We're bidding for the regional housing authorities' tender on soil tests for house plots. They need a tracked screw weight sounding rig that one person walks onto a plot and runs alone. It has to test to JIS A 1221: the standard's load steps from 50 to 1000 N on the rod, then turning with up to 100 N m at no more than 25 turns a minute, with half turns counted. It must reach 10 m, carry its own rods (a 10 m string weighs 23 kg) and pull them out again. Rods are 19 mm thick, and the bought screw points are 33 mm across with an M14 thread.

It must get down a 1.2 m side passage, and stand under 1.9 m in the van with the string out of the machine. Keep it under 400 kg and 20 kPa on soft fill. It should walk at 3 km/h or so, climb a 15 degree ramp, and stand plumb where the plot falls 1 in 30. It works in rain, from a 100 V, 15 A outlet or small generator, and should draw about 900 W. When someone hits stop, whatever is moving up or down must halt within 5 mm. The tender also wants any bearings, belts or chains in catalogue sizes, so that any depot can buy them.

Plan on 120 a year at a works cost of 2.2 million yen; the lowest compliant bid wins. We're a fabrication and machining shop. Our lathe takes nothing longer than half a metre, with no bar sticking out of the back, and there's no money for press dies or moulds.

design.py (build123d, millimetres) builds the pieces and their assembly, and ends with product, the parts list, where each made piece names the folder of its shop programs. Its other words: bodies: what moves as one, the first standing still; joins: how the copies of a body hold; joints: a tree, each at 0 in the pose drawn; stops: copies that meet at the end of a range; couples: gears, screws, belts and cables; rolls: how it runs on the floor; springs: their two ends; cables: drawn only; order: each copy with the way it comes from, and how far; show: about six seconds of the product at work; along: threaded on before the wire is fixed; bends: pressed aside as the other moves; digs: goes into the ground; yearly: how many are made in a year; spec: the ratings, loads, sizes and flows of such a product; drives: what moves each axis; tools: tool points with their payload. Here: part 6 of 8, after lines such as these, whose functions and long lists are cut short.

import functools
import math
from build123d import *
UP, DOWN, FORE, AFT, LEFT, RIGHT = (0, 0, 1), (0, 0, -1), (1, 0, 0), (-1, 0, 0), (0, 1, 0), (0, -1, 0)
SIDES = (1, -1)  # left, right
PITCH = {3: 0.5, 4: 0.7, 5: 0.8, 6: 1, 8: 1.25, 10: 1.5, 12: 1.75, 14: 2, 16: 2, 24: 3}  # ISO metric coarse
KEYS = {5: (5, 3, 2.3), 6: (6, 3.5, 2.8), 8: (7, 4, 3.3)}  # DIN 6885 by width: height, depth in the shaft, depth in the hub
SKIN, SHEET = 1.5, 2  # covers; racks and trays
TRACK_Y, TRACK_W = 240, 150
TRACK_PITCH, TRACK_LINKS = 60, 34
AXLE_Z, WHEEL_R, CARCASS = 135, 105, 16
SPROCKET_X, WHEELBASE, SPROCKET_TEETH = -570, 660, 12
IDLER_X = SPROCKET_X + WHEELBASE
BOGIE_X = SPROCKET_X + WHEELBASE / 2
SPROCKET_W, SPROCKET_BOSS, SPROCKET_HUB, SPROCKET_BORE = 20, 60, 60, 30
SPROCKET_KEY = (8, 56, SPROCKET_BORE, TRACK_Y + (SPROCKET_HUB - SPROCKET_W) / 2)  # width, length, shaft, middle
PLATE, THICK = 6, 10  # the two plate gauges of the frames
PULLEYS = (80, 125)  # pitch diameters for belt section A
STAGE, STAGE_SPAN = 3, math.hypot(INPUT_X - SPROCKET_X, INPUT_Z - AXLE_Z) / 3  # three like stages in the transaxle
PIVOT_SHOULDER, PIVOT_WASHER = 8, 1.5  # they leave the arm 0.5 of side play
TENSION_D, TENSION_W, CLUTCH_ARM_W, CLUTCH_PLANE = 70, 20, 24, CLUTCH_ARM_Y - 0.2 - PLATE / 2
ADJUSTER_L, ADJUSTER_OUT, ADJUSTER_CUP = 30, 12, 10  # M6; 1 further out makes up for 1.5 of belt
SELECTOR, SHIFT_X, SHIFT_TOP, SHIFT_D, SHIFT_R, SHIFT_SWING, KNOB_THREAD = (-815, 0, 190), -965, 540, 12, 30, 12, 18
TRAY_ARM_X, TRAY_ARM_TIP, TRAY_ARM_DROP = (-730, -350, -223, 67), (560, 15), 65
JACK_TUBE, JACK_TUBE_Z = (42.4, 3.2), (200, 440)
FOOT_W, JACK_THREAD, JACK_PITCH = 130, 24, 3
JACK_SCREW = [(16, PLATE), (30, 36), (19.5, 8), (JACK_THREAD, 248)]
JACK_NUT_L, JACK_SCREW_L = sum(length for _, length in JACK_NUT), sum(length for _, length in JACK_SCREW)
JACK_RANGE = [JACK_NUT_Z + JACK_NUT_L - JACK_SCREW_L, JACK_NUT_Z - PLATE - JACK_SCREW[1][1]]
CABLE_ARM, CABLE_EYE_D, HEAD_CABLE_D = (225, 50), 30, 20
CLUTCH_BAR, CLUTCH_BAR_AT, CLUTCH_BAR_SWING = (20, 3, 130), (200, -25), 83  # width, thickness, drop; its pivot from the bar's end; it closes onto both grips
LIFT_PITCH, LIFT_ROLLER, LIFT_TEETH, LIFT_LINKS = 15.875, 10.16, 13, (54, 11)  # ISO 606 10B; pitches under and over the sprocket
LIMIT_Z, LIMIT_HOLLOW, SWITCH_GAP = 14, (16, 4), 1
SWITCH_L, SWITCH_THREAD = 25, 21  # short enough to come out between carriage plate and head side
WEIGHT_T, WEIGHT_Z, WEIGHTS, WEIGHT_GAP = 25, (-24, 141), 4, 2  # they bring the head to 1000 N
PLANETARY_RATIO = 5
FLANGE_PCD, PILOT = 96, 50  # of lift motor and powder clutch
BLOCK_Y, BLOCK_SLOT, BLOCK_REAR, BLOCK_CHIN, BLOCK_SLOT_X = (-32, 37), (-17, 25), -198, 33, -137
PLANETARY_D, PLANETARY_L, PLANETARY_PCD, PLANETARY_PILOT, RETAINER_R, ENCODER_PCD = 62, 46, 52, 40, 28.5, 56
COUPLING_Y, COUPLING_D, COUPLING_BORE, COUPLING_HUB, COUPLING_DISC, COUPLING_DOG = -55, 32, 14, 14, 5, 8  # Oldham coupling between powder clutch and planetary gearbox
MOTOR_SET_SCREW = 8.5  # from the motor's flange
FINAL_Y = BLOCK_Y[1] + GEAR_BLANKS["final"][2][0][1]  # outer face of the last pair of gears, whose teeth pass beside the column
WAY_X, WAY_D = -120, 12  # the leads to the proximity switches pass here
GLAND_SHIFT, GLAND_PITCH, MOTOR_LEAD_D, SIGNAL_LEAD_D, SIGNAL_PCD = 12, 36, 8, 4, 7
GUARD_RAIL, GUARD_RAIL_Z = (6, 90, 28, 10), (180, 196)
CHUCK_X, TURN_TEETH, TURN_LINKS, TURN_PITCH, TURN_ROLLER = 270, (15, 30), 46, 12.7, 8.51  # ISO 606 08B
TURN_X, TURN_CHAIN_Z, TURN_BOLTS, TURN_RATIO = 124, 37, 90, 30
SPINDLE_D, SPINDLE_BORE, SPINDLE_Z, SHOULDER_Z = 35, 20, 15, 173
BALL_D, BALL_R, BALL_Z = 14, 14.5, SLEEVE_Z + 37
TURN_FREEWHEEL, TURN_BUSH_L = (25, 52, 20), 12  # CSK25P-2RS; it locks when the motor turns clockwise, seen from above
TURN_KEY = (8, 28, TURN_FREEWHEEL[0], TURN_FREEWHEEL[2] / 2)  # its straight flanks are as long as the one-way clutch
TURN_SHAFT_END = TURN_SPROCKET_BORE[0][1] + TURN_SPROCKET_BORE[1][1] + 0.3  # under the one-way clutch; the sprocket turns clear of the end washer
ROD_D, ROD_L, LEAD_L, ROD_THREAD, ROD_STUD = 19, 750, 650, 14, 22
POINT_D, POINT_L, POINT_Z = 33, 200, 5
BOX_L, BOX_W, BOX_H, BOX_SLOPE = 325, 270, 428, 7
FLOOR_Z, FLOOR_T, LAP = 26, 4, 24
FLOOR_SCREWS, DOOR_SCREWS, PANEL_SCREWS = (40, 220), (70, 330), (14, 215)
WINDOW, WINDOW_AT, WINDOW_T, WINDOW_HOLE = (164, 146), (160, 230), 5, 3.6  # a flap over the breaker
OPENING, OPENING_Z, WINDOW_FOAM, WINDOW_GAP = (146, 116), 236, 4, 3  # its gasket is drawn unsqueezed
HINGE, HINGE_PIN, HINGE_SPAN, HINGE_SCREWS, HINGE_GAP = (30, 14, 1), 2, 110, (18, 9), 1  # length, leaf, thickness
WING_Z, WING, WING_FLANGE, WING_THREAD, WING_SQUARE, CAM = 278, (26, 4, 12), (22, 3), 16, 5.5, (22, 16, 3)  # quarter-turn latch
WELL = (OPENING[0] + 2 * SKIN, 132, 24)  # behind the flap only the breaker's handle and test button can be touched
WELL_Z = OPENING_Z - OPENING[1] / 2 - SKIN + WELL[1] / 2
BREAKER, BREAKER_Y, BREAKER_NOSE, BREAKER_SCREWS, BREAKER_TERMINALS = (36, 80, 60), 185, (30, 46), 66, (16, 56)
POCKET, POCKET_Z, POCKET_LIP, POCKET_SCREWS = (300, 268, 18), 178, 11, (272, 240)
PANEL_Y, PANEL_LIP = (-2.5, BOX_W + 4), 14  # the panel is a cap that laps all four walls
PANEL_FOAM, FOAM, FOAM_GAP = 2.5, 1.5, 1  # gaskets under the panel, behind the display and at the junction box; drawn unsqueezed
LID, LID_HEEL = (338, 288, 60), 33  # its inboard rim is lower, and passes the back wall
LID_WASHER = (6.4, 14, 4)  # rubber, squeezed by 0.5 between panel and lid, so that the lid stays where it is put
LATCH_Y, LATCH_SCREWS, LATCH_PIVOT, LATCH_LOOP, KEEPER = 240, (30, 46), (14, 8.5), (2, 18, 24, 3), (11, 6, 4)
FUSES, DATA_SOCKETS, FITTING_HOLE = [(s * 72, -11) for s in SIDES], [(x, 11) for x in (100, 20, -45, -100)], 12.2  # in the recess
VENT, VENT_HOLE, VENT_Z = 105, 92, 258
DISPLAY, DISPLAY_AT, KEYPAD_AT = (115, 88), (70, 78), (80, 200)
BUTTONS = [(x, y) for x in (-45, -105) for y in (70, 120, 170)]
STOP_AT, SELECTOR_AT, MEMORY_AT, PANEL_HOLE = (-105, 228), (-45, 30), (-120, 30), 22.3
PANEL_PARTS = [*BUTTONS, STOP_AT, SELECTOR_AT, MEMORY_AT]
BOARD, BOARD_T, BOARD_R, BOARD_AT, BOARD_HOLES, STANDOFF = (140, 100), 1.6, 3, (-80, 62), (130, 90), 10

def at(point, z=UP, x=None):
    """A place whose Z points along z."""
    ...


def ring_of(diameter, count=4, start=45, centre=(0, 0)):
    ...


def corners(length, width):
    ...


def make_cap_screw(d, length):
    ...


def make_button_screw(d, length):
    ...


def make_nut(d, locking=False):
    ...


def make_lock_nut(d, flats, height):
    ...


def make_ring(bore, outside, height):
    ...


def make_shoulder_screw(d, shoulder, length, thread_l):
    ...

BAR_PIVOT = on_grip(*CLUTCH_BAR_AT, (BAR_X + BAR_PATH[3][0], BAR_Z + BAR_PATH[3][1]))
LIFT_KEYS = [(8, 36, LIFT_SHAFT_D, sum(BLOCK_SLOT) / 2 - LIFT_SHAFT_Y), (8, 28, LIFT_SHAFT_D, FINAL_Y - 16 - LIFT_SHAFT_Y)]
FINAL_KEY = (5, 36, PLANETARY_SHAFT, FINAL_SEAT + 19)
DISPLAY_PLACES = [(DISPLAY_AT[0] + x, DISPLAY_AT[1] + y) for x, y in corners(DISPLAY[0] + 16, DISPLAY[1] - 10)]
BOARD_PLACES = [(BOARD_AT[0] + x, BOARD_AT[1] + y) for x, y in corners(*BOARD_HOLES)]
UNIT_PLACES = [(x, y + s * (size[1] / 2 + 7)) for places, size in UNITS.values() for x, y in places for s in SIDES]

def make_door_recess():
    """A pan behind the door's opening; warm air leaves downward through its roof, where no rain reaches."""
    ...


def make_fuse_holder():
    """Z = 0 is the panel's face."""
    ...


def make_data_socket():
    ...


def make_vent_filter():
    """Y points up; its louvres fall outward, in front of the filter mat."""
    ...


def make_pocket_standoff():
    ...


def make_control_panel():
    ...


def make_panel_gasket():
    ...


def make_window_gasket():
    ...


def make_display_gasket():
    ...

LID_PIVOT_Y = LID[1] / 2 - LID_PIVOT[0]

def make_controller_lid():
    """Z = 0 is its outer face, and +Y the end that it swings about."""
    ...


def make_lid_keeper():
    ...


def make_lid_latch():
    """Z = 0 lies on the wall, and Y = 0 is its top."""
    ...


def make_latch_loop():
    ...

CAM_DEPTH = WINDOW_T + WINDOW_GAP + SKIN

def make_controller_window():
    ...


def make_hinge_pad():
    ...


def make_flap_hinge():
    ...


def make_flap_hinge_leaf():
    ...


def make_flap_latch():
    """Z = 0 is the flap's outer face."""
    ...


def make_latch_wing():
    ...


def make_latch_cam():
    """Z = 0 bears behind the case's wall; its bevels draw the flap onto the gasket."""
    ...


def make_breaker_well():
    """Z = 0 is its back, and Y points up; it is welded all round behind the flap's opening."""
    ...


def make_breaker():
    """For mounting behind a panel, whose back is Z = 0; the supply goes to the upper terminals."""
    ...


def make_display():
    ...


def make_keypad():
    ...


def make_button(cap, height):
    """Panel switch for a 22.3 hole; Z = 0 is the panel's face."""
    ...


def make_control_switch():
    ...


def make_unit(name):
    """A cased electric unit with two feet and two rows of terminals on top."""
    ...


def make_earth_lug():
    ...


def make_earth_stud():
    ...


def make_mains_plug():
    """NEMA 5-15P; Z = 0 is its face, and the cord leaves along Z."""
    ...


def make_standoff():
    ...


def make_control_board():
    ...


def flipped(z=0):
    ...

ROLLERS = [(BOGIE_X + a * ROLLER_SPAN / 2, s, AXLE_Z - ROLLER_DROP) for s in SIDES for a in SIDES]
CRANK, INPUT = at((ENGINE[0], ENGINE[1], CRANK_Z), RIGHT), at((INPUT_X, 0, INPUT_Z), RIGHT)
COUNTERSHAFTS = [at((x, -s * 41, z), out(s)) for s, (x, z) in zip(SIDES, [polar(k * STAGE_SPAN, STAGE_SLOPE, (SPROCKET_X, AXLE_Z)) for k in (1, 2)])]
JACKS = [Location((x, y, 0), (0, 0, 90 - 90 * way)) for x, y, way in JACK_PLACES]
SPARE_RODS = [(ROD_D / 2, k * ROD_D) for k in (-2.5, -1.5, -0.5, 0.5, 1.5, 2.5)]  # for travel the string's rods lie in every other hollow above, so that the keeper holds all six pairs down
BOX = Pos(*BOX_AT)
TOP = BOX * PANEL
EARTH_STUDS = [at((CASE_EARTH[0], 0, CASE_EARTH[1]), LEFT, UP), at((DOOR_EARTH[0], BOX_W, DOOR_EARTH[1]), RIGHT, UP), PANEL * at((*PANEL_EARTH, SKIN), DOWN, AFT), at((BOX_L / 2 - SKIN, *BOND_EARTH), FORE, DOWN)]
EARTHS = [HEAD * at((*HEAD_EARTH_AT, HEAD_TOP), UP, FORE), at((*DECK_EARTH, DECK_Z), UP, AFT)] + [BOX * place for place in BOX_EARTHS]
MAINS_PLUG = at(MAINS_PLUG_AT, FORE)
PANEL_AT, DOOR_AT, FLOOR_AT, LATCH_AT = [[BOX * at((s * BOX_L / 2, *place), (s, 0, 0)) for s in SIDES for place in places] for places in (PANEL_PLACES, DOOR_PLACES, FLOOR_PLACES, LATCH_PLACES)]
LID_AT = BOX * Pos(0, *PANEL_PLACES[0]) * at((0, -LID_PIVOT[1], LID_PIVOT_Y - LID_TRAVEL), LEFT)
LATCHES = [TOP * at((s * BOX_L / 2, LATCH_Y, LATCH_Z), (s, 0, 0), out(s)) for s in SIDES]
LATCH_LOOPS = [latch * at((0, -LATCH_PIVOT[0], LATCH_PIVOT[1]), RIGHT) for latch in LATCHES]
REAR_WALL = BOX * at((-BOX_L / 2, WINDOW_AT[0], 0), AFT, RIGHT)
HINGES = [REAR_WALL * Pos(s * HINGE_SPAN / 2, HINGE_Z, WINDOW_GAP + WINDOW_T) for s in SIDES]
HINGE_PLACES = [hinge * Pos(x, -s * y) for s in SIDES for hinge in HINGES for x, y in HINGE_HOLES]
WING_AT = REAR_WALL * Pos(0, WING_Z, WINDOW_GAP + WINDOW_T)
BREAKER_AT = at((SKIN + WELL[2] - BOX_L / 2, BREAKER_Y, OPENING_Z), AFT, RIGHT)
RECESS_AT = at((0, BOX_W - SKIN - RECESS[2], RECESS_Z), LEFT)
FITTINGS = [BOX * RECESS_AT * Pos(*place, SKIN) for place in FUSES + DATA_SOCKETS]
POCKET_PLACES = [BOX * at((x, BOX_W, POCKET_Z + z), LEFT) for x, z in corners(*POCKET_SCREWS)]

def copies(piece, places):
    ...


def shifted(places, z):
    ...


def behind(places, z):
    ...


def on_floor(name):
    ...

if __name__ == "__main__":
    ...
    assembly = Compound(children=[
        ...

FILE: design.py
        *copies(make_pocket_standoff(), POCKET_PLACES),  # Pocket standoff
        *copies(make_button_screw(4, 8), behind(POCKET_PLACES, SKIN) + shifted(POCKET_PLACES, POCKET[2] + SKIN)),  # Pocket screw
        BOX * RECESS_AT * make_door_recess(),  # Door recess-1
        *copies(make_fuse_holder(), FITTINGS[:len(FUSES)]),  # Fuse holder
        *copies(make_data_socket(), FITTINGS[len(FUSES):]),  # Data socket
        *copies(make_lock_nut(12, 15, 3), behind(FITTINGS, SKIN)),  # Recess nut
        BOX * at((BOX_L / 2, BOX_W / 2, VENT_Z), FORE) * make_vent_filter(),  # Vent filter-1
        TOP * make_control_panel(),  # Control panel-1
        TOP * Pos(0, sum(PANEL_Y) / 2, -PANEL_FOAM) * make_panel_gasket(),  # Panel gasket-1
        LID_AT * make_controller_lid(),  # Controller lid-1
        *copies(make_lid_keeper(), [LID_AT * at((s * LID[0] / 2, LID_PIVOT_Y + PANEL_SCREWS[0] - LATCH_Y, LID[2] - KEEPER[1]), (s, 0, 0)) for s in SIDES]),  # Lid keeper
        *copies(make_ring(*LID_WASHER), shifted(PANEL_AT[::2], SKIN)),  # Lid friction washer
        *copies(make_shoulder_screw(4, 6, 6, 6), shifted(PANEL_AT[::2], SKIN)),  # Lid pivot screw
        *copies(make_lid_latch(), LATCHES),  # Lid latch
        *copies(make_latch_loop(), LATCH_LOOPS),  # Latch loop
        REAR_WALL * Pos(0, WELL_Z, -SKIN - WELL[2]) * make_breaker_well(),  # Breaker well-1
        BOX * BREAKER_AT * make_breaker(),  # Earth leakage breaker-1
        *copies(make_button_screw(4, 8), [BOX * BREAKER_AT * Pos(0, s * BREAKER_SCREWS / 2, SKIN) for s in SIDES]),  # Breaker screw
        REAR_WALL * Pos(0, OPENING_Z) * make_window_gasket(),  # Window gasket-1
        REAR_WALL * Pos(0, WINDOW_AT[1], WINDOW_GAP) * make_controller_window(),  # Controller window-1
        *copies(make_hinge_pad(), [hinge * Pos(0, -HINGE_SCREWS[1], -WINDOW_GAP - WINDOW_T) for hinge in HINGES]),  # Hinge pad
        *copies(make_flap_hinge(), [hinge * Rot(0, 0, 180) for hinge in HINGES]),  # Flap hinge
        *copies(make_flap_hinge_leaf(), HINGES),  # Flap hinge leaf
        *copies(make_button_screw(3, 8), shifted(HINGE_PLACES, HINGE[2])),  # Hinge screw
        *copies(make_lock_nut(3, 5.5, 1.5), behind(HINGE_PLACES[4:], WINDOW_T)),  # Hinge nut
        WING_AT * make_flap_latch(),  # Flap latch-1
        WING_AT * flipped(-WINDOW_T) * make_lock_nut(WING_THREAD, 20, 3),  # Flap latch nut-1
        WING_AT * make_latch_wing(),  # Latch wing-1
        WING_AT * Pos(0, 0, -CAM_DEPTH) * make_latch_cam(),  # Latch cam-1
        WING_AT * flipped(-CAM_DEPTH - CAM[2]) * make_button_screw(4, 8),  # Latch cam screw-1
        *copies(make_button_screw(4, 8), FLOOR_AT + DOOR_AT + shifted(PANEL_AT[1::2] + LATCH_AT, SKIN)),  # Case screw
        TOP * Pos(*DISPLAY_AT, -FOAM) * make_display_gasket(),  # Display gasket-1
        TOP * Pos(*DISPLAY_AT, -FOAM_GAP) * make_display(),  # Display-1
        *copies(make_button_screw(4, 8), [TOP * Pos(x, y, SKIN) for x, y in DISPLAY_PLACES]),  # Display screw
        TOP * Pos(*KEYPAD_AT, SKIN) * make_keypad(),  # Keypad-1
        *copies(make_button(22, 16), [TOP * Pos(x, y, SKIN) for x, y in BUTTONS]),  # Push button
        TOP * Pos(*STOP_AT, SKIN) * make_button(36, 28),  # Emergency stop button-1
        TOP * Pos(*SELECTOR_AT, SKIN) * make_control_switch(),  # Control switch-1
        TOP * Pos(*MEMORY_AT, SKIN) * make_button(26, 11),  # Memory socket-1
        *copies(make_lock_nut(22, 25, 4), [TOP * at((x, y, 0), DOWN) for x, y in PANEL_PARTS]),  # Button nut
        *copies(make_unit("inverter"), on_floor("inverter")),  # Inverter
        *copies(make_unit("supply"), on_floor("supply")),  # Power supply
        *copies(make_unit("filter"), on_floor("filter")),  # Mains filter
        *copies(make_unit("contactor"), on_floor("contactor")),  # Contactor

        *copies(make_button_screw(4, 8), [BOX * Pos(x, y, FLOOR_Z + 2) for x, y in UNIT_PLACES]),  # Unit screw
        *copies(make_earth_lug(), EARTHS),  # Earth lug
        *copies(make_ring(4.1, 7.6, 0.9), shifted(EARTHS, 0.8)),  # Earth lock washer
        *copies(make_button_screw(4, 8), shifted(EARTHS[:-len(EARTH_STUDS)], 1.7)),  # Earth screw
        *copies(make_earth_stud(), [BOX * stud for stud in EARTH_STUDS]),  # Earth stud
        *copies(make_nut(4), shifted(EARTHS[-len(EARTH_STUDS):], 1.7)),  # Earth nut
        MAINS_PLUG * make_mains_plug(),  # Mains plug-1
        *copies(make_standoff(), [BOX * Pos(x, y, FLOOR_Z) for x, y in BOARD_PLACES]),  # Board standoff
        BOX * Pos(*BOARD_AT, FLOOR_Z + STANDOFF) * make_control_board(),  # Control board-1
        *copies(make_cap_screw(3, 6), [BOX * Pos(x, y, FLOOR_Z + STANDOFF + BOARD_T) for x, y in BOARD_PLACES]),  # Board screw
    ])


# The product

S235, S355, DC01, C45, CRMO, CASE_STEEL = "mild steel S235", "structural steel S355", "steel DC01", "steel C45", "alloy steel 42CrMo4", "case-hardening steel 16MnCr5"
YELLOW, GREEN, DARK_GREEN, TEAL, WHITE, BEIGE = "#d9d35e paint", "#2f6b4a paint", "#1c3a2b paint", "#3a8580 paint", "#c6ccdc paint", "#b3ab9d paint"
GREY, OCHRE, BLUE, BLACK = "#8f949c paint", "#9a7a45 paint", "#41688c paint", "black paint"


def made(material, finish, *names, **more):
    return {name: {"folder": name.lower().replace(" ", "_"), "material": material, "finish": finish, **more} for name in names}


def standard(size, *names, **more):
    return {name: {"bought": size, **more} for name in names}


def unit(bought, name, material, finish, grams, *threads, **more):
    return {name: {"bought": bought, "material": material, "finish": finish, "grams": grams, **({"threads": list(threads)} if threads else {}), **more}}


def thread(d, start, way, length, male=False, pitch=None):
    return {"male": male, "d": d, "pitch": pitch or PITCH[d], "from": list(start), "to": list(Vector(start) + Vector(way) * length)}


def key(width, length, *names):
    return {name: unit(f"parallel key DIN 6885 A {width} x {KEYS[width][0]} x {length}", name, C45, "steel", round(width * KEYS[width][0] * length * 0.0075, 1))[name] for name in names}


def washer(size, grams, *names):
    return {name: unit(f"large washer {size}", name, "steel", "zinc steel", grams)[name] for name in names}


ENGINE_UNIT = "petrol engine, four-stroke motor of 118 cc, 2.6 kW, 7.3 N m, 3600 rpm, shaft 20 mm"
TRANSAXLE = f"crawler transaxle gearbox, {STAGE ** 3} to 1 in second, 66 to 1 in first and reverse, steering clutches, parking brake, shafts 30"
LIFT_MOTOR = "hollow-shaft geared induction motor 400 W, 200 V, 60 Hz, 5 to 1, 10 N m, 340 rpm, with 24 V spring brake 4 N m"
TURN_MOTOR = f"geared induction motor 400 W, 200 V, {TURN_RATIO} to 1, 70 N m, 50 rpm"
POWDER_CLUTCH = "magnetic powder clutch 6 N m, 24 V 0.8 A, through shaft"
PLANETARY = f"planetary gearbox size 62, {PLANETARY_RATIO} to 1, 60 N m, 95 N m peak, input shaft 14, output shaft 16 on taper rollers for 2.8 kN"
OLDHAM = "Oldham coupling 32 x 33, keyed bores 14, 24 N m, for 1 mm offset"
LIFT_ONE_WAY = "one-way clutch bearing CSK20, 20 x 47 x 14, 50 N m"
TURN_ONE_WAY = "one-way clutch bearing CSK25P-2RS, 25 x 52 x 20, 85 N m, keyed"
LATCH = "toggle latch 22 x 52 with wire loop"
FLAP_HINGE = f"butt hinge {HINGE[0]} x {2 * HINGE[1]} x {HINGE[2]}, stainless"
FLAP_LATCH = f"quarter-turn cam latch with wing knob, M{WING_THREAD} x 1, grip {CAM_DEPTH}, IP65"
FOLLOWER = "eccentric cam follower CF10-1, roller 26 x 12, stud 0.3 off centre"
CONNECTOR = "heavy-duty rectangular connector size 16B, 24 poles, 16 A, IP65"
SHAFT_ENCODER = "hollow-shaft rotary encoder 38 mm, 1000 pulses, 24 V"
LEVER = "steering clutch lever with clamp for a 22 mm bar"
THROTTLE_UNIT = "throttle lever with friction brake and clamp for a 22 mm bar"
TENSION_ROLLER = f"flat belt tension roller {TENSION_D} x {TENSION_W} with ball bearing, on a stud M8"
THRUST = "axial ball bearing 35 x 52 x 12, series 511"

PIECES = {
    **made(S235, DARK_GREEN, "Frame rail", "Rail sleeve", "Frame tie", "Engine bearer", "Frame post", "Post pad", "Idler hanger", "Bogie hanger", "Slider guide", "Tension lug", "Engine plate", "Rear loop", "Shift gate", "Clutch lug", "Clutch arm", "Guard pad", "Cable stop"),
    **made("cast iron", GREEN, "Idler wheel"),
    **made("cast iron", "#33372f paint", "Roller wheel", "Track sprocket"),
    **made(S235, "blackened steel", "Wheel hub", "Hub spacer", "Idler slider"),
    **made("stainless steel 420", "ground steel", "Axle ring"),
    **made(C45, "blackened steel", "Roller axle", "Idler axle", "Bogie axle"),
    **made(S235, "#bfa88c paint", "Bogie plate"),
    **made(S235, "zinc steel", "Clutch bar", "Jack bush"),
    **made(S355, "zinc steel", "Shift lever", "Tommy pin", "Slider washer", "Chain anchor", "Rod fork"),
    **made(S235, WHITE, "Deck", "Deck joist", "Beam sleeve", "Base seat", "Seat sleeve", "Lashing ear", "Ear gusset", "Deck handle", "Beam cap", "Handlebar pad", "Tray arm", "Jack cheek", "Jack blade", "Jack tube", "Jack boss"),
    **made(S355, WHITE, "Deck beam"),
    **made(DC01, WHITE, "Controller tray", "Generator tray"),
    **made(DC01, BLUE, "Tool box", "Tool box end"),
    **made(S355, "blackened steel", "Jack screw", threads=[thread(JACK_THREAD, (0, 0, JACK_SCREW_L), DOWN, JACK_SCREW[-1][1], True)]),
    **made(S235, "blackened steel", "Jack foot"),
    **made(S355, "zinc steel", "Jack nut", threads=[thread(JACK_THREAD, (0, 0, 0), UP, JACK_NUT_L)]),
    **made(S355, TEAL, "Handlebar"),
    **made(S235, TEAL, "Handlebar foot", "Clutch bar lug"),
    **made(DC01, TEAL, "Handle panel"),
    **made(S235, BEIGE, "Rest foot", "Rest post", "Rest rung", "Rest top", "Rest tab", "Rack sole"),
    **made(DC01, BEIGE, "Belt guard", "Pulley guard", "Rack side", "Rack roof", "Rack floor", "Rack keeper", "Rack chute", "Bin floor", "Bin front"),
    **made(S235, YELLOW, "Base tube", "Base sleeve", "Base cross tube", "Mast sleeve", "Base front bar", "Rod guide", "Mast foot", "Column cap", "Anchor plate", "Mast top plate", "Mast top leg", "Crossbar", "Crossbar cap"),
    **made(S355, YELLOW, "Column"),
    **made(S355, "#4b4636 steel", "Left guide rail", "Right guide rail"),
    **made(S235, "blackened steel", "Chain strip"),
    **made(S235, YELLOW, "Head side", "Carriage web", "Carriage top", "Cross plate", "Rear plate", "Lift seat", "Head plate", "Sensor tab", "Head handle", "Weight horn", "Lift base", "Guard rail"),
    **made(S235, YELLOW, "Carriage plate", threads=[thread(12, (0, LIMIT_Z, 0), UP, THICK, pitch=1)]),
    **made(S235, OCHRE, "Trim weight", "Weight handle"),
    **made(DC01, YELLOW, "Chain guard", "Lift cover", "Lift ledge", "Side hatch", "Fan hood", "Hood end", "Controller case", "Breaker well", "Controller door", "Door pocket", "Door recess", "Control panel", "Controller lid"),
    **made(S235, YELLOW, "Lid keeper", "Hinge pad"),
    **made("foam", "black rubber", "Panel gasket", "Window gasket", "Display gasket", "Socket gasket", "Junction gasket"),  # closed-cell EPDM
    **made(DC01, "#45403c paint", "Grease hatch"),
    **made(DC01, "zinc steel", "Controller floor", "Rear strip"),
    **made("stainless steel 304", "polished steel", "Controller handle"),
    **made("acrylic", "#4a1f1c plastic", "Controller window"),
    **made("acetal (POM)", "white plastic", "Guide pad"),
    **made("aluminium 6061-T6", YELLOW, "Gear case", "Gear cover"),  # packed with grease; cover, hatch and both flanges lie on liquid gasket, which is no piece here
    **made("aluminium 6061-T6", "aluminium", "Sprocket block", "Socket base", "Junction box"),
    **made(CASE_STEEL, "steel", "Pinion shaft", "Idler gear", "Input gear", "Stopper gear", "Transmission gear", "Final pinion", "Final gear"),
    **made(C45, "steel", "Idler pin", "Lift shaft", "Lift sprocket", "Motor sprocket", "Chuck sprocket", "Bearing spacer"),
    **made(C45, "blackened steel", "Chuck housing", "Chuck cap", "Chuck collar"),
    **made(CASE_STEEL, "blackened steel", "Chuck sleeve"),
    **made(CRMO, "steel", "Chuck shaft", "Rod", "Lead rod"),
    **made("spring steel", "steel", "Sleeve spring", "Clutch spring"),
    **made("PA12", "black plastic", "Gear guard"),
    **made("FR4", "green plastic", "Control board"),

    **unit(f"rubber track {TRACK_W} x {TRACK_PITCH} x {TRACK_LINKS} with steel cores and cords", "Track", "rubber", "black rubber", 7500, flexible=True),
    **unit(TRANSAXLE, "Transaxle", "cast aluminium", "aluminium", 7000),
    **unit(TRANSAXLE, "Steering arm", "steel", "zinc steel", 50),
    **unit(TRANSAXLE, "Brake arm", "steel", "zinc steel", 65),
    **unit(TRANSAXLE, "Output shaft", "steel", "steel", 2000, thread(10, (0, 0, TRACK_Y + SPROCKET_HUB - SPROCKET_W / 2 - 0.5), DOWN, 22)),
    **unit(TRANSAXLE, "Countershaft", "steel", "steel", 800),
    **unit(TRANSAXLE, "Input shaft", "steel", "steel", 240),
    **unit(TRANSAXLE, "Selector", "steel", "steel", 90),
    **unit("slotted spring pin 5 x 20, ISO 8752", "Shift pin", "spring steel", "blackened steel", 1.8),
    **unit("flanged plastic bush 20 x 23 x 11.5", "Bogie bush", "acetal (POM)", "black plastic", 2.5),
    **unit(ENGINE_UNIT, "Engine", "cast aluminium", "aluminium", 9000),
    **unit(ENGINE_UNIT, "Engine silencer", "pressed steel", BLACK, 1500),
    **unit(ENGINE_UNIT, "Engine shroud", "pressed steel", "#8c2226 paint", 1300),
    **unit(ENGINE_UNIT, "Engine tank", "pressed steel", "#e4e0d4 paint", 900),
    **unit(ENGINE_UNIT, "Crankshaft", "forged steel", "steel", 250),
    **unit(f"V-belt pulley A {PULLEYS[0]}, bore 20, keyed", "Engine pulley", "cast iron", "blackened steel", 700, thread(6, (0, 21, -17), RIGHT, 11)),
    **unit(f"V-belt pulley A {PULLEYS[1]}, bore 15, keyed", "Transaxle pulley", "cast iron", "blackened steel", 1300, thread(6, (0, 18.5, -17), RIGHT, 11)),
    **unit("V-belt A, 13 x 8, inside length 787, wrapped, for clutching by a back roller", "Drive belt", "rubber", "black rubber", 85, flexible=True),
    **unit(TENSION_ROLLER, "Tension stud", "steel", "zinc steel", 38, thread(8, (0, 0, 0), DOWN, 16, True)),
    **unit(TENSION_ROLLER, "Tension roller", "steel", "zinc steel", 230),
    **unit(f"shoulder screw 10 x {PIVOT_SHOULDER}, M8", "Clutch pivot screw", "steel", "blackened steel", 19, thread(8, (0, 0, 0), DOWN, 13, True)),
    **unit(f"plastic thrust washer 10 x 18 x {PIVOT_WASHER}", "Clutch pivot washer", "acetal (POM)", "black plastic", 0.4),
    **unit("tension spring with two loops, 15 x 2.3, 31.5 coils, 4.4 N/mm, 25 N wound in", "Cable spring", "spring steel", "zinc steel", 44),
    **unit(f"Bowden cable adjuster M6 x {ADJUSTER_L}", "Cable adjuster", "steel", "zinc steel", 8, thread(6, (0, 0, 0), DOWN, ADJUSTER_L, True)),
    **unit("shoulder screw 8 x 4, M6", "Clutch bar screw", "steel", "blackened steel", 8, thread(6, (0, 0, 0), DOWN, 7.2, True)),
    **unit("cylindrical knob 25 x 50, M12", "Shift knob", "PP", "#e2622b plastic", 20, thread(SHIFT_D, (0, 0, 0), UP, KNOB_THREAD)),
    **unit(LEVER, "Lever bracket", "cast aluminium", BLACK, 70),
    **unit(LEVER, "Steering lever", "cast aluminium", BLACK, 55),
    **unit(THROTTLE_UNIT, "Throttle case", "PA6", "black plastic", 35),
    **unit(THROTTLE_UNIT, "Throttle lever", "PA6", "black plastic", 10),
    **unit(f"slit rubber grommet, bore {HEAD_CABLE_D + 1}, for a hole of {CABLE_EYE_D} in plate of {PLATE}", "Cable grommet", "rubber EPDM", "black rubber", 8),
    **unit("handlebar grip 22 x 125", "Grip", "rubber", "black rubber", 55),
    **unit(f"ribbed plug for tube {JACK_TUBE[0]} x {JACK_TUBE[1]}", "Jack cap", "LDPE", "light grey plastic", 6),
    **unit("detent pin 8 x 25 with pull ring", "Jack lock pin", "steel", "zinc steel", 20),
    **unit("detent pin 8 x 25 with pull ring", "Weight pin", "steel", "zinc steel", 20),
    **unit("mushroom knob 40, M6", "Hatch knob", "PA6", "black plastic", 25, thread(6, (0, 0, 0), UP, 12)),
    **unit(f"roller chain 10B-1, {sum(LIFT_LINKS) - 2} pitches, open, laid as a rack", "Lift chain", "steel", "blackened steel", 950),
    **unit("connecting link 10B-1, 22 kN: plate with two hardened pins", "Connecting link", "hardened steel", "blackened steel", 11),
    **unit("connecting link 10B-1: press-fit cover plate", "Link plate", "hardened steel", "blackened steel", 4.4),
    **unit("connecting link 10B-1: spring clip", "Link clip", "spring steel", "blackened steel", 1, flexible=True),
    **unit("rubber buffer 40 x 40 with stud M8", "Buffer", "rubber", "black rubber", 85, thread(8, (0, 0, 0), DOWN, THICK, True)),
    **unit(FOLLOWER, "Follower stud", "bearing steel 100Cr6", "steel", 32, thread(10, (0, 0, 23), DOWN, 13, True, 1.25)),
    **unit(FOLLOWER, "Follower roller", "bearing steel 100Cr6", "bright steel", 33),
    **unit(f"inductive proximity switch M12 x 1, {SWITCH_L} long, 24 V, IP67", "Proximity switch", "brass", "nickel", 17, thread(12, (0, 0, 0), UP, SWITCH_THREAD, True, 1)),
    **unit("lock nut M12 x 1", "Switch nut", "brass", "nickel", 4, thread(12, (0, 0, 0), UP, 4, pitch=1)),
    **unit(f"snap-in cable bush, open grommet for a hole of {WAY_D}", "Cable bush", "PA6", "black plastic", 0.8),
    **unit(f"bow handle {GUARD_RAIL[0]} x {GUARD_RAIL[1]}, tapped M3", "Cover rail", "steel", YELLOW, 26, *[thread(3, (s * GUARD_RAIL[1] / 2, 0, 0), UP, 9) for s in SIDES]),
    **unit(LIFT_MOTOR, "Lift motor", "cast aluminium", GREY, 8500, *[thread(5, (*place, 0), DOWN, 14) for place in ring_of(FLANGE_PCD)]),
    **unit(LIFT_MOTOR, "Lift motor shaft", "steel", "steel", 130, thread(4, (-12.5, 0, MOTOR_SET_SCREW), FORE, 5.5)),
    **unit(LIFT_ONE_WAY, "Lift freewheel outer ring", "bearing steel 100Cr6", "bright steel", 70),
    **unit(LIFT_ONE_WAY, "Lift freewheel inner ring", "bearing steel 100Cr6", "bright steel", 50),
    **unit(TURN_ONE_WAY, "Rotation freewheel outer ring", "bearing steel 100Cr6", "bright steel", 120),
    **unit(TURN_ONE_WAY, "Rotation freewheel inner ring", "bearing steel 100Cr6", "bright steel", 80),
    **unit(POWDER_CLUTCH, "Powder clutch", "steel", "blackened steel", 2600, *[thread(5, (*place, 0), DOWN, 13) for place in ring_of(FLANGE_PCD)]),
    **unit(POWDER_CLUTCH, "Powder clutch hub", "steel", "steel", 220),
    **unit(POWDER_CLUTCH, "Powder clutch shaft", "steel", "steel", 170),
    **unit(PLANETARY, "Planetary case", "steel", "blackened steel", 800, *[thread(5, (*place, 0), DOWN, 12) for place in ring_of(PLANETARY_PCD)]),
    **unit(OLDHAM, "Oldham hub", "stainless steel", "steel", 70, thread(4, (-COUPLING_D / 2, 0, COUPLING_HUB / 2), FORE, (COUPLING_D - COUPLING_BORE) / 2)),
    **unit(OLDHAM, "Oldham disc", "aluminium bronze", "bronze", 22),
    **unit(PLANETARY, "Planetary input", "steel", "steel", 75),
    **unit(PLANETARY, "Planetary output", "steel", "steel", 120, thread(5, (0, 0, FINAL_Y - BLOCK_SLOT[1] - 0.5), DOWN, 11)),
    **unit(SHAFT_ENCODER, "Encoder", "aluminium", BLACK, 70),
    **unit(SHAFT_ENCODER, "Encoder hub", "stainless steel", "steel", 18, thread(3, (7, 0, 20.5), AFT, 3)),
    **unit(CONNECTOR, "Cable socket", "cast aluminium", "#a9adb2 paint", 190),
    **unit(CONNECTOR, "Cable plug", "cast aluminium", "#a9adb2 paint", 310),
    **unit("cable gland M20 x 1.5, IP68", "Cable gland", "PA6", "grey plastic", 11, thread(20, (0, 0, 0), DOWN, 10, True, 1.5)),
    **unit(f"cable gland M20 x 1.5, IP68, for a lead of 6 to {MOTOR_LEAD_D}", "Motor lead gland", "PA6", "grey plastic", 11, thread(20, (0, 0, 0), DOWN, 10, True, 1.5)),
    **unit(f"cable gland M20 x 1.5, IP68, for three leads of 3 to {SIGNAL_LEAD_D}", "Signal lead gland", "PA6", "grey plastic", 12, thread(20, (0, 0, 0), DOWN, 10, True, 1.5)),
    **unit("lock nut M20 x 1.5", "Gland nut", "PA6", "grey plastic", 2, thread(20, (0, 0, 0), UP, 5, pitch=1.5)),
    **unit(TURN_MOTOR, "Rotation motor", "cast aluminium", GREY, 9500, *[thread(8, (*place, 0), UP, 18) for place in corners(TURN_BOLTS, TURN_BOLTS)]),
    **unit(TURN_MOTOR, "Rotation motor shaft", "steel", "steel", 360, thread(8, (0, 0, -TURN_SHAFT_END), UP, 16)),
    **unit(f"wrapped composite bush 25 x 28 x {TURN_BUSH_L}", "Motor sprocket bush", "steel", "bronze", 11),
    **unit(f"roller chain 08B-1, simplex, {TURN_LINKS} pitches", "Rotation chain", "steel", "blackened steel", 410),
    **unit(THRUST, "Thrust bearing seat", "bearing steel 100Cr6", "ground steel", 31),
    **unit(THRUST, "Thrust bearing runner", "bearing steel 100Cr6", "ground steel", 53),
    **unit("shaft seal 50 x 62 x 7", "Chuck seal", "rubber NBR", "black rubber", 12),
    **unit("shaft lock nut KM7, M35 x 1.5, self-locking", "Chuck nut", "steel", "blackened steel", 65, thread(SPINDLE_D, (0, 0, 0), UP, 8, pitch=1.5)),
    **unit("screw point JIS A 1221, 33 x 200, M14", "Screw point", "hardened steel", "steel", 500, thread(ROD_THREAD, (0, 0, POINT_L + ROD_STUD), DOWN, ROD_STUD, True)),
    **unit("threaded stud M14 x 44, grade 10.9", "Rod stud with thread lock", "alloy steel", "blackened steel", 44, thread(ROD_THREAD, (0, 0, 0), DOWN, 2 * ROD_STUD, True)),
    **unit("moulded mains plug with earth pin, NEMA 5-15P, 15 A, on 3 m of SJT 14/3 cord", "Mains plug", "PVC", "black plastic", 27),
    **unit("graphic display 5.7 inch, 24 V 4 W, serial, with USB memory port", "Display", "ABS", "#3d4c6b plastic", 420, *[thread(4, (x - DISPLAY_AT[0], y - DISPLAY_AT[1], 0), DOWN, 10) for x, y in DISPLAY_PLACES]),
    **unit("self-adhesive membrane keypad 4 x 4", "Keypad", "PET", "light grey plastic", 15),
    **unit("push button 22 mm, 1 NO, 24 V, IP65", "Push button", "PC", "#8fb58a plastic", 22, thread(22, (0, 0, 0), DOWN, 16, True, 1)),
    **unit("emergency stop button 22 mm, latching, 2 NC, IP65", "Emergency stop button", "PC", "red plastic", 35, thread(22, (0, 0, 0), DOWN, 16, True, 1)),
    **unit("selector switch 22 mm, 1 NO, 24 V 6 A, IP65", "Control switch", "PC", "black plastic", 25, thread(22, (0, 0, 0), DOWN, 16, True, 1)),
    **unit("USB panel socket 22 mm with cap, IP65", "Memory socket", "PC", "black plastic", 22, thread(22, (0, 0, 0), DOWN, 16, True, 1)),
    **unit(f"self-adhesive louvred vent with filter mat, cut-out {VENT_HOLE}, IP54", "Vent filter", "ABS", "dark grey plastic", 60),
    **unit("shoulder screw 6 x 6, M4", "Lid pivot screw", "stainless steel", "steel", 4, thread(4, (0, 0, 0), DOWN, 6, True)),
    **unit("self-adhesive rubber washer 6.4 x 14 x 4", "Lid friction washer", "rubber EPDM", "black rubber", 0.6),
    **unit(LATCH, "Lid latch", "steel", "zinc steel", 24),
    **unit(LATCH, "Latch loop", "steel", "zinc steel", 2),
    **unit(FLAP_HINGE, "Flap hinge", "stainless steel", "steel", 5),
    **unit(FLAP_HINGE, "Flap hinge leaf", "stainless steel", "steel", 3.5),
    **unit(FLAP_LATCH, "Flap latch", "zinc", BLACK, 16, thread(WING_THREAD, (0, 0, 0), DOWN, CAM_DEPTH - 0.1, True, 1)),
    **unit(FLAP_LATCH, "Latch wing", "zinc", BLACK, 12, thread(4, (0, 0, -CAM_DEPTH - CAM[2]), UP, 10)),
    **unit(f"bevelled cam {CAM[0]} for a quarter-turn latch", "Latch cam", "steel", "zinc steel", 8),
    **unit(f"lock nut M{WING_THREAD} x 1", "Flap latch nut", "brass", "nickel", 4, thread(WING_THREAD, (0, 0, 0), UP, 3, pitch=1)),
    **unit("panel fuse holder 5 x 20, 250 V, IP67, with fuse T 4 A", "Fuse holder", "PA6 V0", "black plastic", 7, thread(12, (0, 0, 0), DOWN, 10, True, 1)),
    **unit("round panel socket, 4 poles, 24 V, with cap, IP67", "Data socket", "brass", "nickel", 16, thread(12, (0, 0, 0), DOWN, 10, True, 1)),
    **unit("thin lock nut M12 x 1", "Recess nut", "brass", "nickel", 2, thread(12, (0, 0, 0), UP, 3, pitch=1)),
    **unit(f"hexagon standoff M4 x {POCKET[2]}, female", "Pocket standoff", "brass", "nickel", 5, thread(4, (0, 0, 0), UP, POCKET[2])),
    **unit("lock nut M22 x 1", "Button nut", "PA6", "black plastic", 2, thread(22, (0, 0, 0), UP, 4, pitch=1)),
    **unit("frequency inverter 400 W, 100 V in, three-phase 200 V 2.5 A out, RS-485", "Inverter", "PC-ABS V0", "dark grey plastic", 900),
    **unit("enclosed power supply 100 V to 24 V, 75 W", "Power supply", "aluminium", "aluminium", 300),
    **unit("mains filter 250 V 20 A", "Mains filter", "steel", "zinc steel", 220),
    **unit("contactor 2-pole 20 A, coil 24 V", "Contactor", "PA6 V0", "light grey plastic", 300),
    **unit("earth leakage circuit breaker with overcurrent fuse trip, 2-pole 15 A, 30 mA, for panel mounting", "Earth leakage breaker", "PA6 V0", "white plastic", 180, *[thread(4, (0, s * BREAKER_SCREWS / 2, 0), DOWN, 8) for s in SIDES]),
    **unit("crimp ring terminal M4, blue, 1.5-2.5 mm2", "Earth lug", "copper, tinned", "tin", 0.74),
    **unit("spring lock washer M4, DIN 127 B, 4.1 x 7.6 x 0.9", "Earth lock washer", "zinc steel", "zinc steel", 0.2),
    **unit(f"hexagon standoff M3 x {STANDOFF}, male and female", "Board standoff", "brass", "nickel", 2, thread(3, (0, 0, 0), DOWN, 6, True), thread(3, (0, 0, STANDOFF), DOWN, 7)),

    **unit("ball bearing 6004-2RS, 20 x 42 x 12, sealed", "Wheel bearing outer ring", "bearing steel 100Cr6", "bright steel", 45),
    **unit("ball bearing 6004-2RS, 20 x 42 x 12, sealed", "Wheel bearing inner ring", "bearing steel 100Cr6", "bright steel", 24),
    **unit("shaft seal 25 x 42 x 7 with dust lip, DIN 3760 AS", "Wheel seal", "rubber NBR", "black rubber", 10),
    **standard("BEARING 6005", "Shaft bearing outer ring", "Shaft bearing inner ring"),
    **standard("BEARING 6001", "Gear bearing outer ring", "Gear bearing inner ring"),
    **unit("ball bearing 6007, 35 x 62 x 14, sealed", "Chuck bearing outer ring", "bearing steel 100Cr6", "bright steel", 105),
    **unit("ball bearing 6007, 35 x 62 x 14, sealed", "Chuck bearing inner ring", "bearing steel 100Cr6", "bright steel", 50),
    **standard(f"BALL {BALL_D}", "Chuck ball"),
    **standard("ORING 46x4", "Collar ring"),
    **standard("CLINCH M4", "Clinch nut"),
    **standard("STUD M4x10", "Earth stud"),
    **standard("ISO7089 M10", "Transaxle washer"),
    **standard("ISO2338 5x16", "Cover dowel"),
    **standard("ISO2338 5x24", "Collar pin"),
    **key(5, 12, "Transmission key", "Oldham key"), **key(*FINAL_KEY[:2], "Final pinion key"), **key(5, 20, "Coupling key"), **key(5, 25, "Input key"),
    **key(*LIFT_KEYS[0][:2], "Lift sprocket key"), **key(*LIFT_KEYS[1][:2], "Final gear key"), **key(6, 28, "Engine key"), **key(*SPROCKET_KEY[:2], "Track sprocket key"),
    **key(8, 14, "Hub key"), **key(*TURN_KEY[:2], "Freewheel key"), **key(8, 36, "Chuck key"),
    **washer("M5 x 15", 1.5, "Retaining washer"), **washer("M6 x 18", 2.8, "Handle washer"), **washer("M5 x 20", 2.8, "Final pinion washer"), **washer("M6 x 30", 8.5, "Final gear washer"),
    **washer("M8 x 30", 10, "Jack stop washer", "Freewheel washer"), **washer("M10 x 40", 23, "Axle washer"),
    # Every screw in a tapped hole of the carrier and the head, and each follower nut, is set with thread lock; only some of the names say so
    **standard("ISO4017 M6x16", "Rest bolt"),
    **standard("ISO4017 M8x25", "Engine bolt with thread lock", "Handlebar bolt with thread lock"),
    **standard("ISO4017 M10x20", "Axle bolt with thread lock", "Roller bolt with thread lock"),
    **standard("ISO4017 M10x35", "Jack pivot bolt"),
    **standard("ISO4017 M10x80", "Tension screw"),
    **standard("ISO4017 M10x65", "Deck bolt"),
    **standard("ISO4017 M10x90", "Transaxle bolt", "Base clamp bolt"),
    **standard("ISO4017 M12x80", "Mast bolt"),
    **standard("ISO4762 M3x6", "Encoder screw", "Board screw"),
    **standard("ISO4762 M3x16", "Cover rail screw"),
    **standard("ISO4762 M5x20", "Gear cover screw", "Flange screw", "Planetary screw"),
    **standard("ISO4762 M6x10", "Rack screw"),
    **standard("ISO4762 M6x12", "Handle screw"),
    **standard("ISO4762 M6x20", "Gear case screw"),
    **standard("ISO4762 M6x25", "Cap screw"),
    **standard("ISO4762 M8x16", "Jack stop screw", "Mast top screw", "Freewheel screw with thread lock"),
    **standard("ISO4762 M8x20", "Lift base screw", "Housing screw"),
    **standard("ISO4762 M8x25", "Anchor screw", "Block screw", "Rotation motor screw"),
    **standard("ISO7380 M3x6", "Chain strip screw"),
    **standard("ISO7380 M3x8", "Hinge screw"),
    **standard("ISO7380 M4x8", "Hood screw", "Ledge screw", "Pocket screw", "Breaker screw", "Latch cam screw", "Side hatch screw", "Rear strip screw", "Case screw", "Display screw", "Unit screw", "Earth screw"),
    **standard("ISO7380 M4x10", "Chain guard screw", "Hatch screw", "Lift cover screw", "Gear guard screw"),
    **standard("ISO7380 M4x12", "Socket screw", "Junction screw"),
    **standard("ISO7380 M5x10", "Retaining screw with thread lock"),
    **standard("ISO7380 M6x10", "Belt guard screw with thread lock", "Hatch knob screw"),
    **standard("ISO7380 M6x12", "Final gear screw with thread lock", "Tray screw", "Jack retaining screw with thread lock"),
    **standard("ISO4026 M6x6", "Sprocket set screw"),
    **standard("ISO4026 M3x3", "Encoder set screw"),
    **standard("ISO4026 M4x5", "Coupling set screw"),
    **standard("ISO4026 M6x10", "Pulley set screw"),
    **standard("ISO4035 M3", "Hinge nut"),
    **standard("ISO4032 M4", "Earth nut"),
    **standard("ISO4032 M6", "Adjuster lock nut"),
    **standard("ISO4032 M10", "Tension nut"),
    **standard("ISO4032 M10x1.25", "Follower nut"),
    **standard("ISO7040 M6", "Rest nut", "Tray nut"),
    **standard("ISO7040 M8", "Tension stud nut"),
    **standard("ISO7040 M10", "Transaxle nut", "Jack pivot nut", "Base clamp nut"),
    **standard("ISO7040 M12", "Mast nut"),
    **standard("ISO7040 M16", "Axle nut"),
}


def named(*items):
    """Names of copies: "Pin" gives Pin-1, ("Pin", 4) gives Pin-1 to Pin-4, ("Pin", 3, 4) gives Pin-3 and Pin-4."""
    names = []
    for item in items:
        name, *limits = (item, 1) if isinstance(item, str) else item
        names += [f"{name}-{k}" for k in range(limits[0] if len(limits) == 2 else 1, limits[-1] + 1)]
    return names


def nth(k, *names):
    return [f"{name}-{k}" for name in names]


def pair(k, *names):
    """The k-th two copies of each piece."""
    return named(*[(name, 2 * k - 1, 2 * k) for name in names])


def bearing(name):
    return f"{name} outer ring", f"{name} inner ring"


def point(place, x=0, y=0, z=0):
    return [round(value, 2) for value in (place * Pos(x, y, z)).position]


def radial(place):
    return tuple(place.x_axis.direction)


def axial(place):
    return tuple(place.z_axis.direction)


HANDS = [(1, 1, "left"), (2, -1, "right")]
ROLLER_NAMES = [f"{hand} {end} roller" for _, _, hand in HANDS for end in ("front", "rear")]
JACK_NAMES = [f"{end} {hand} jack" for end in ("front", "rear") for _, _, hand in HANDS]
JACK_LIST = list(zip(range(1, 5), JACK_NAMES, JACKS))
FOLLOWER_NAMES = [f"follower {k}" for k in range(1, 9)]
EARTHING = ("Earth lug", "Earth lock washer", "Earth screw")
SPARES, STUD_NAME = 2 * len(SPARE_RODS), "Rod stud with thread lock"

HEAD_FRAME = named(("Head side", 2), ("Carriage plate", 2), ("Carriage web", 4), "Carriage top", ("Cross plate", 2), "Rear plate", ("Lift seat", 2), "Head plate", "Sensor tab", ("Head handle", 2), ("Weight horn", 2))
HEAD_FITTINGS = named(
    ("Trim weight", WEIGHTS), ("Weight handle", 2 * WEIGHTS), "Chain guard", ("Chain guard screw", 4), ("Follower stud", 8), ("Follower nut", 8), ("Guide pad", 4), ("Proximity switch", 3), ("Switch nut", 3), ("Cable bush", 3), "Rear strip", ("Rear strip screw", 2),
    "Rotation motor", ("Rotation motor screw", 4), "Rotation chain", "Chuck housing", ("Housing screw", 4), ("Chuck bearing outer ring", 2), "Bearing spacer", "Chuck cap", ("Cap screw", 4), ("Thrust bearing seat", 2), "Chuck seal")
LIFT_UNIT = named(
    "Lift base", ("Lift base screw", 4), "Gear case", ("Gear case screw", 4), "Gear cover", ("Cover dowel", 2), ("Gear cover screw", 4), ("Gear bearing outer ring", 2), ("Gear bearing inner ring", 3, 3), "Grease hatch", ("Hatch screw", 2),
    "Guard rail", "Cover rail", ("Cover rail screw", 2), "Lift motor", ("Flange screw", 8), "Idler pin", ("Retaining washer", 3), ("Retaining screw with thread lock", 3), "Powder clutch", "Sprocket block", ("Block screw", 4), "Planetary case", ("Planetary screw", 4),
    "Side hatch", ("Side hatch screw", 4), "Hatch knob", "Hatch knob screw", ("Clinch nut", 21, 24),
    "Socket base", "Socket gasket", "Junction box", "Junction gasket", ("Junction screw", 6), ("Motor lead gland", 2), ("Signal lead gland", 2),
    ("Shaft bearing outer ring", 2), "Encoder", ("Encoder screw", 2), "Lift cover", "Lift ledge", ("Ledge screw", 2), ("Lift cover screw", 5), "Fan hood", "Hood end", ("Hood screw", 2),
    "Cable socket", "Cable plug", ("Socket screw", 4), ("Clinch nut", 4), "Cable gland", "Gland nut", "Gear guard", ("Gear guard screw", 2), *EARTHING)

BODIES = {
    "frame": named("Frame rail"),
    **{f"{hand} sprocket": nth(k, "Output shaft", "Track sprocket key", "Track sprocket", "Axle washer", "Axle bolt with thread lock") for k, _, hand in HANDS},
    **{f"{hand} idler": nth(k, "Wheel hub") + pair(k, "Idler wheel", "Wheel bearing outer ring", "Wheel seal") for k, _, hand in HANDS},
    **{f"{hand} bogie": pair(k, "Bogie plate", "Bogie bush", "Roller axle") + pair(k + 1, "Hub spacer") + named(("Roller bolt with thread lock", 4 * k - 3, 4 * k), ("Axle ring", 4 * k + 1, 4 * k + 4), ("Wheel bearing inner ring", 4 * k + 1, 4 * k + 4)) for k, _, hand in HANDS},
    **{name: nth(k + 2, "Wheel hub") + pair(k, "Roller wheel") + pair(k + 2, "Wheel bearing outer ring", "Wheel seal") for k, name in enumerate(ROLLER_NAMES, 1)},
    **{f"countershaft {k}": nth(k, "Countershaft") for k in (1, 2)},
    "crankshaft": named("Crankshaft", "Engine key", "Engine pulley", "Pulley set screw"),
    "input shaft": named("Input shaft", "Input key", "Transaxle pulley", ("Pulley set screw", 2, 2)),
    "clutch arm": named("Clutch arm", "Tension stud", "Tension stud nut", "Cable spring"),
    "tension roller": named("Tension roller"),
    "clutch bar": named("Clutch bar"),
    "shift lever": named("Selector", "Shift lever", "Shift pin", "Shift knob"),
    **{f"{hand} steering lever": nth(k, "Steering lever") for k, _, hand in HANDS},
    **{f"{hand} steering arm": nth(k, "Steering arm") for k, _, hand in HANDS},
    "brake arm": named("Brake arm"),
    "throttle": named("Throttle lever"),
    **{name: nth(k, "Jack blade", "Jack tube", "Jack cap", "Jack boss", "Jack retaining screw with thread lock") for k, name, _ in JACK_LIST},
    **{f"{name} nut": nth(k, "Jack nut") + pair(k, "Tommy pin") for k, name, _ in JACK_LIST},
    **{f"{name} foot": nth(k, "Jack screw", "Jack foot", "Jack stop washer", "Jack stop screw") for k, name, _ in JACK_LIST},
    **{f"{name} pin": nth(k, "Jack lock pin") for k, name, _ in JACK_LIST},
    "head": HEAD_FRAME + HEAD_FITTINGS + LIFT_UNIT,
    **{f"{hand} weight pin": nth(k, "Weight pin") for k, _, hand in HANDS},
    **{name: nth(k, "Follower roller") for k, name in enumerate(FOLLOWER_NAMES, 1)},
    "lift shaft": named("Lift shaft", "Lift sprocket key", "Final gear key", "Lift sprocket", "Sprocket set screw", ("Shaft bearing inner ring", 2), "Final gear", "Final gear washer", "Final gear screw with thread lock", "Encoder hub", "Encoder set screw"),
    "final pinion": named("Planetary output", "Final pinion key", "Final pinion", "Final pinion washer") + nth(4, "Retaining screw with thread lock"),
    "clutch shaft": named("Powder clutch shaft", "Planetary input", "Transmission key", "Transmission gear", ("Oldham hub", 2), "Oldham disc", ("Oldham key", 2), ("Coupling set screw", 2, 3), ("Gear bearing inner ring", 2, 2)),
    "lift rotor": named("Lift motor shaft", "Pinion shaft", "Coupling key", "Coupling set screw", *bearing("Lift freewheel"), "Stopper gear", "Gear bearing inner ring"),
    "idler gear": named("Idler gear", ("Gear bearing outer ring", 3, 3)),
    "clutch hub": named("Powder clutch hub", "Hub key", "Input gear"),
    "spindle": named("Chuck shaft", "Chuck key", "Chuck sprocket", "Chuck nut", ("Chuck bearing inner ring", 2), ("Thrust bearing runner", 2), ("Chuck ball", 3), "Sleeve spring", "Chuck collar", ("Collar pin", 2), "Collar ring"),
    "rotation rotor": named("Rotation motor shaft", "Freewheel key", *bearing("Rotation freewheel"), "Motor sprocket", "Motor sprocket bush", "Freewheel washer", "Freewheel screw with thread lock"),
    "sleeve": named("Chuck sleeve"),
    "rod string": named("Screw point", "Lead rod", ("Rod", 2), (STUD_NAME, 3)),
    "flap": named("Controller window", ("Flap hinge leaf", 2), ("Hinge screw", 5, 8), ("Hinge nut", 4), "Flap latch", "Flap latch nut"),
    "flap latch": named("Latch wing", "Latch cam", "Latch cam screw"),
    "lid": named("Controller lid", ("Lid keeper", 2)),
    **{f"latch loop {k}": nth(k, "Latch loop") for k in (1, 2)},
}


def each(how, firsts, seconds):
    """Every one of the first copies is joined to every one of the second."""
    return [[a, b, how] for a in named(*firsts) for b in named(*seconds)]

def in_turn(how, first, count, second, per=1, start=1):
    """So many copies of the first piece are joined to each copy of the second."""
    return [[f"{first}-{k + 1}", f"{second}-{start + k // per}", how] for k in range(count)]


CLINCHED = ["Lift cover"] * 2 + ["Lift ledge"] * 2 + ["Controller case"] * 12 + ["Controller door"] * 4 + ["Lift cover"] * 4
JOINS = [
    # Bought bearings, dowels, bushes, studs, pins and the seal are drawn at their nominal size; their own oversize or a k5 seat gives the press
    *each("weld", [("Frame tie", 2), ("Engine bearer", 2), "Rear loop"], [("Frame rail", 2)]),
    *[[f"Frame post-{k}", f"Frame rail-{2 - k % 2}", "weld"] for k in range(1, 5)],
    *in_turn("weld", "Rail sleeve", 4, "Frame rail", 2), *in_turn("weld", "Beam sleeve", 4, "Deck joist", 2), *in_turn("weld", "Mast sleeve", 4, "Base cross tube", 2),  # the sleeves' beads are ground flush
    *[[f"{sleeve}-{k}", f"{tube}-{2 - k % 2}", "weld"] for sleeve, tube in (("Seat sleeve", "Base seat"), ("Base sleeve", "Base tube")) for k in range(1, 5)],
    *in_turn("weld", "Post pad", 4, "Frame post"), *in_turn("weld", "Idler hanger", 2, "Frame rail"), *in_turn("weld", "Bogie hanger", 2, "Frame rail"), *in_turn("weld", "Tension lug", 2, "Idler hanger"),
    *in_turn("weld", "Slider guide", 2, "Idler hanger"), *in_turn("weld", "Idler slider", 2, "Idler axle"), *in_turn("press", "Wheel seal", 12, "Wheel hub", 2),
    *each("weld", ["Engine plate"], [("Engine bearer", 2)]), *each("weld", ["Shift gate", "Clutch lug"], ["Engine bearer"]), ["Cable stop-1", "Engine bearer-2", "weld"], *each("weld", [("Guard pad", 4)], [("Frame rail", 2, 2)]),
    *each("press", ["Shift pin"], ["Selector", "Shift lever"]), ["Cable spring-1", "Clutch arm-1", "linked"],
    *in_turn("press", "Idler wheel", 4, "Wheel hub", 2), *in_turn("press", "Roller wheel", 8, "Wheel hub", 2, 3), *in_turn("press", "Wheel bearing outer ring", 12, "Wheel hub", 2), *in_turn("press", "Bogie bush", 4, "Bogie plate"),

    *each("weld", [("Deck beam", 2), ("Base seat", 2), ("Lashing ear", 4), ("Ear gusset", 4), "Deck handle", ("Jack cheek", 8)], ["Deck"]), *in_turn("weld", "Ear gusset", 4, "Lashing ear"), *each("weld", [("Deck joist", 2)], [("Deck beam", 2)]),
    *[[f"Beam cap-{k}", f"Deck beam-{2 - k % 2}", "weld"] for k in range(1, 5)], *in_turn("weld", "Jack cheek", 8, "Beam cap", 2),
    *in_turn("weld", "Handlebar pad", 2, "Deck beam"), *each("weld", [("Handlebar pad", 2)], ["Deck"]), *each("weld", [("Tray arm", len(TRAY_ARM_X))], ["Deck beam", "Deck"]),
    *each("weld", [("Tool box end", 2)], ["Tool box"]), ["Tool box-1", "Deck-1", "rests"], ["Rod fork-1", "Tool box-1", "rests"],
    *in_turn("weld", "Jack blade", 4, "Jack tube"), *in_turn("weld", "Jack boss", 4, "Jack tube"), *in_turn("weld", "Jack foot", 4, "Jack screw"), *in_turn("weld", "Tommy pin", 8, "Jack nut", 2), *in_turn("press", "Jack cap", 4, "Jack tube"),
    *in_turn("weld", "Handlebar", 2, "Handlebar foot"), *each("weld", ["Handle panel"], [("Handlebar", 2)]), *in_turn("weld", "Clutch bar lug", 2, "Handlebar"), *in_turn("weld", "Clutch bar lug", 2, "Cable stop", start=2),
    *in_turn("clamp", "Lever bracket", 2, "Handlebar"), ["Throttle case-1", "Handlebar-2", "clamp"], *in_turn("press", "Grip", 2, "Handlebar"),  # the grips are stretched on
    *each("weld", [("Rest post", 2)], ["Rest foot", "Rest rung", "Rest top"]), ["Rest tab-1", "Rest top-1", "weld"], ["Cable grommet-1", "Rest top-1", "snap"],
    *each("weld", ["Rack sole", "Rack roof", "Rack floor", "Rack keeper", "Rack chute", "Bin floor", "Bin front"], [("Rack side", 2)]),
    *[[f"Rod-{k}", "Rack floor-1", "rests"] for k in range(3, 3 + SPARES, 2)],

    *each("weld", [("Base cross tube", 2), "Base front bar"], [("Base tube", 2)]), ["Rod guide-1", "Base front bar-1", "weld"],
    *each("weld", ["Mast foot", "Column cap", "Left guide rail", "Right guide rail", ("Anchor plate", 2)], ["Column"]), *in_turn("press", "Link plate", 2, "Connecting link"), *in_turn("snap", "Link clip", 2, "Connecting link"),
    *each("weld", [("Mast top leg", 2)], ["Mast top plate", "Crossbar"]), *each("weld", [("Crossbar cap", 2)], ["Crossbar"]),

    *each("weld", [("Cross plate", 2), "Rear plate", "Head plate", "Carriage top"], [("Head side", 2)]), *each("weld", [("Carriage plate", 2)], ["Cross plate", "Rear plate", "Carriage top"]),
    *in_turn("weld", "Carriage web", 4, "Head side", 2), *in_turn("weld", "Carriage web", 4, "Carriage plate", 2), *in_turn("weld", "Lift seat", 2, "Head side"), *in_turn("weld", "Lift seat", 2, "Carriage plate"),
    *each("weld", ["Sensor tab", ("Head handle", 2), ("Weight horn", 2)], ["Head plate"]),
    *in_turn("weld", "Weight handle", 2 * WEIGHTS, "Trim weight", 2), *each("rests", [("Trim weight", WEIGHTS)], [("Weight horn", 2)]),
    *in_turn("press", "Guide pad", 4, "Carriage plate", 2), *in_turn("snap", "Cable bush", 2, "Lift seat"), ["Cable bush-3", "Cross plate-1", "snap"],

    *each("press", [("Cover dowel", 2), "Idler pin"], ["Gear case"]),
    *[[*ends, "press"] for ends in (
        ("Gear bearing outer ring-3", "Idler gear-1"), ("Gear bearing inner ring-1", "Pinion shaft-1"), ("Gear bearing inner ring-2", "Powder clutch shaft-1"),
        ("Lift freewheel inner ring-1", "Pinion shaft-1"), ("Lift freewheel outer ring-1", "Stopper gear-1"), ("Input gear-1", "Powder clutch hub-1"), ("Transmission gear-1", "Powder clutch shaft-1"),
        ("Shaft bearing inner ring-1", "Lift shaft-1"), ("Rotation freewheel outer ring-1", "Motor sprocket-1"), ("Collar ring-1", "Chuck collar-1"),
        ("Motor sprocket bush-1", "Motor sprocket-1"), ("Chuck seal-1", "Chuck cap-1"))],  # the collar's ring is stretched into its groove
    ["Guard rail-1", "Lift cover-1", "weld"], ["Hood end-1", "Fan hood-1", "weld"],
    *[[f"Clinch nut-{k}", f"{sheet}-1", "press"] for k, sheet in enumerate(CLINCHED, 1)],
    *each("press", [("Chuck bearing inner ring", 2), ("Thrust bearing runner", 2)], ["Chuck shaft"]),

    *[[f"Earth stud-{k}", f"{sheet}-1", "press"] for k, sheet in enumerate(("Controller case", "Controller door", "Control panel", "Controller case"), 1)],
    ["Door recess-1", "Controller door-1", "weld"], *each("weld", ["Breaker well", ("Hinge pad", 2)], ["Controller case"]), *each("weld", [("Lid keeper", 2)], ["Controller lid"]),
    *each("glue", ["Keypad", "Panel gasket", ("Lid friction washer", 2)], ["Control panel"]), *each("glue", ["Vent filter", "Window gasket"], ["Controller case"]), ["Controller floor-1", "Controller tray-1", "rests"],
]


def hinge(name, on, place, axis=LEFT, moves=None, **more):
    return {"name": name, "type": "hinge", "on": on, "moves": moves or name, "at": list(place), "axis": list(axis), **more}


def slide(name, on, place, axis, travel, moves=None, **more):
    return {**hinge(name, on, place, axis, moves, range=travel, **more), "type": "slide"}


BOGIE_SWING = 3
JACK_TURNS = [360 * travel / JACK_PITCH for travel in JACK_RANGE]
JACKED = 40 * 360 / JACK_PITCH  # the turns that lift a foot clear of the ground
JOINTS = [
    *[hinge(f"{hand} track", "frame", (SPROCKET_X, s * TRACK_Y, AXLE_Z), moves=f"{hand} sprocket") for _, s, hand in HANDS],
    *[hinge(f"{hand} idler", "frame", (IDLER_X, s * TRACK_Y, AXLE_Z)) for _, s, hand in HANDS],
    *[hinge(f"{hand} bogie", "frame", (BOGIE_X, s * TRACK_Y, AXLE_Z), range=[-BOGIE_SWING, BOGIE_SWING], holds_by="load") for _, s, hand in HANDS],  # no stop: the taut track ends the swing
    *[hinge(name, f"{name.split()[0]} bogie", (x, s * TRACK_Y, z)) for name, (x, s, z) in zip(ROLLER_NAMES, ROLLERS)],
    *[hinge(f"countershaft {k}", "frame", point(shaft, z=41)) for k, shaft in enumerate(COUNTERSHAFTS, 1)],
    hinge("crankshaft", "frame", point(CRANK)),
    hinge("input shaft", "frame", point(INPUT, z=40)),
    hinge("clutch bar", "frame", (BAR_PIVOT[0], 0, BAR_PIVOT[1]), range=[0, CLUTCH_BAR_SWING], holds_by="hand"),
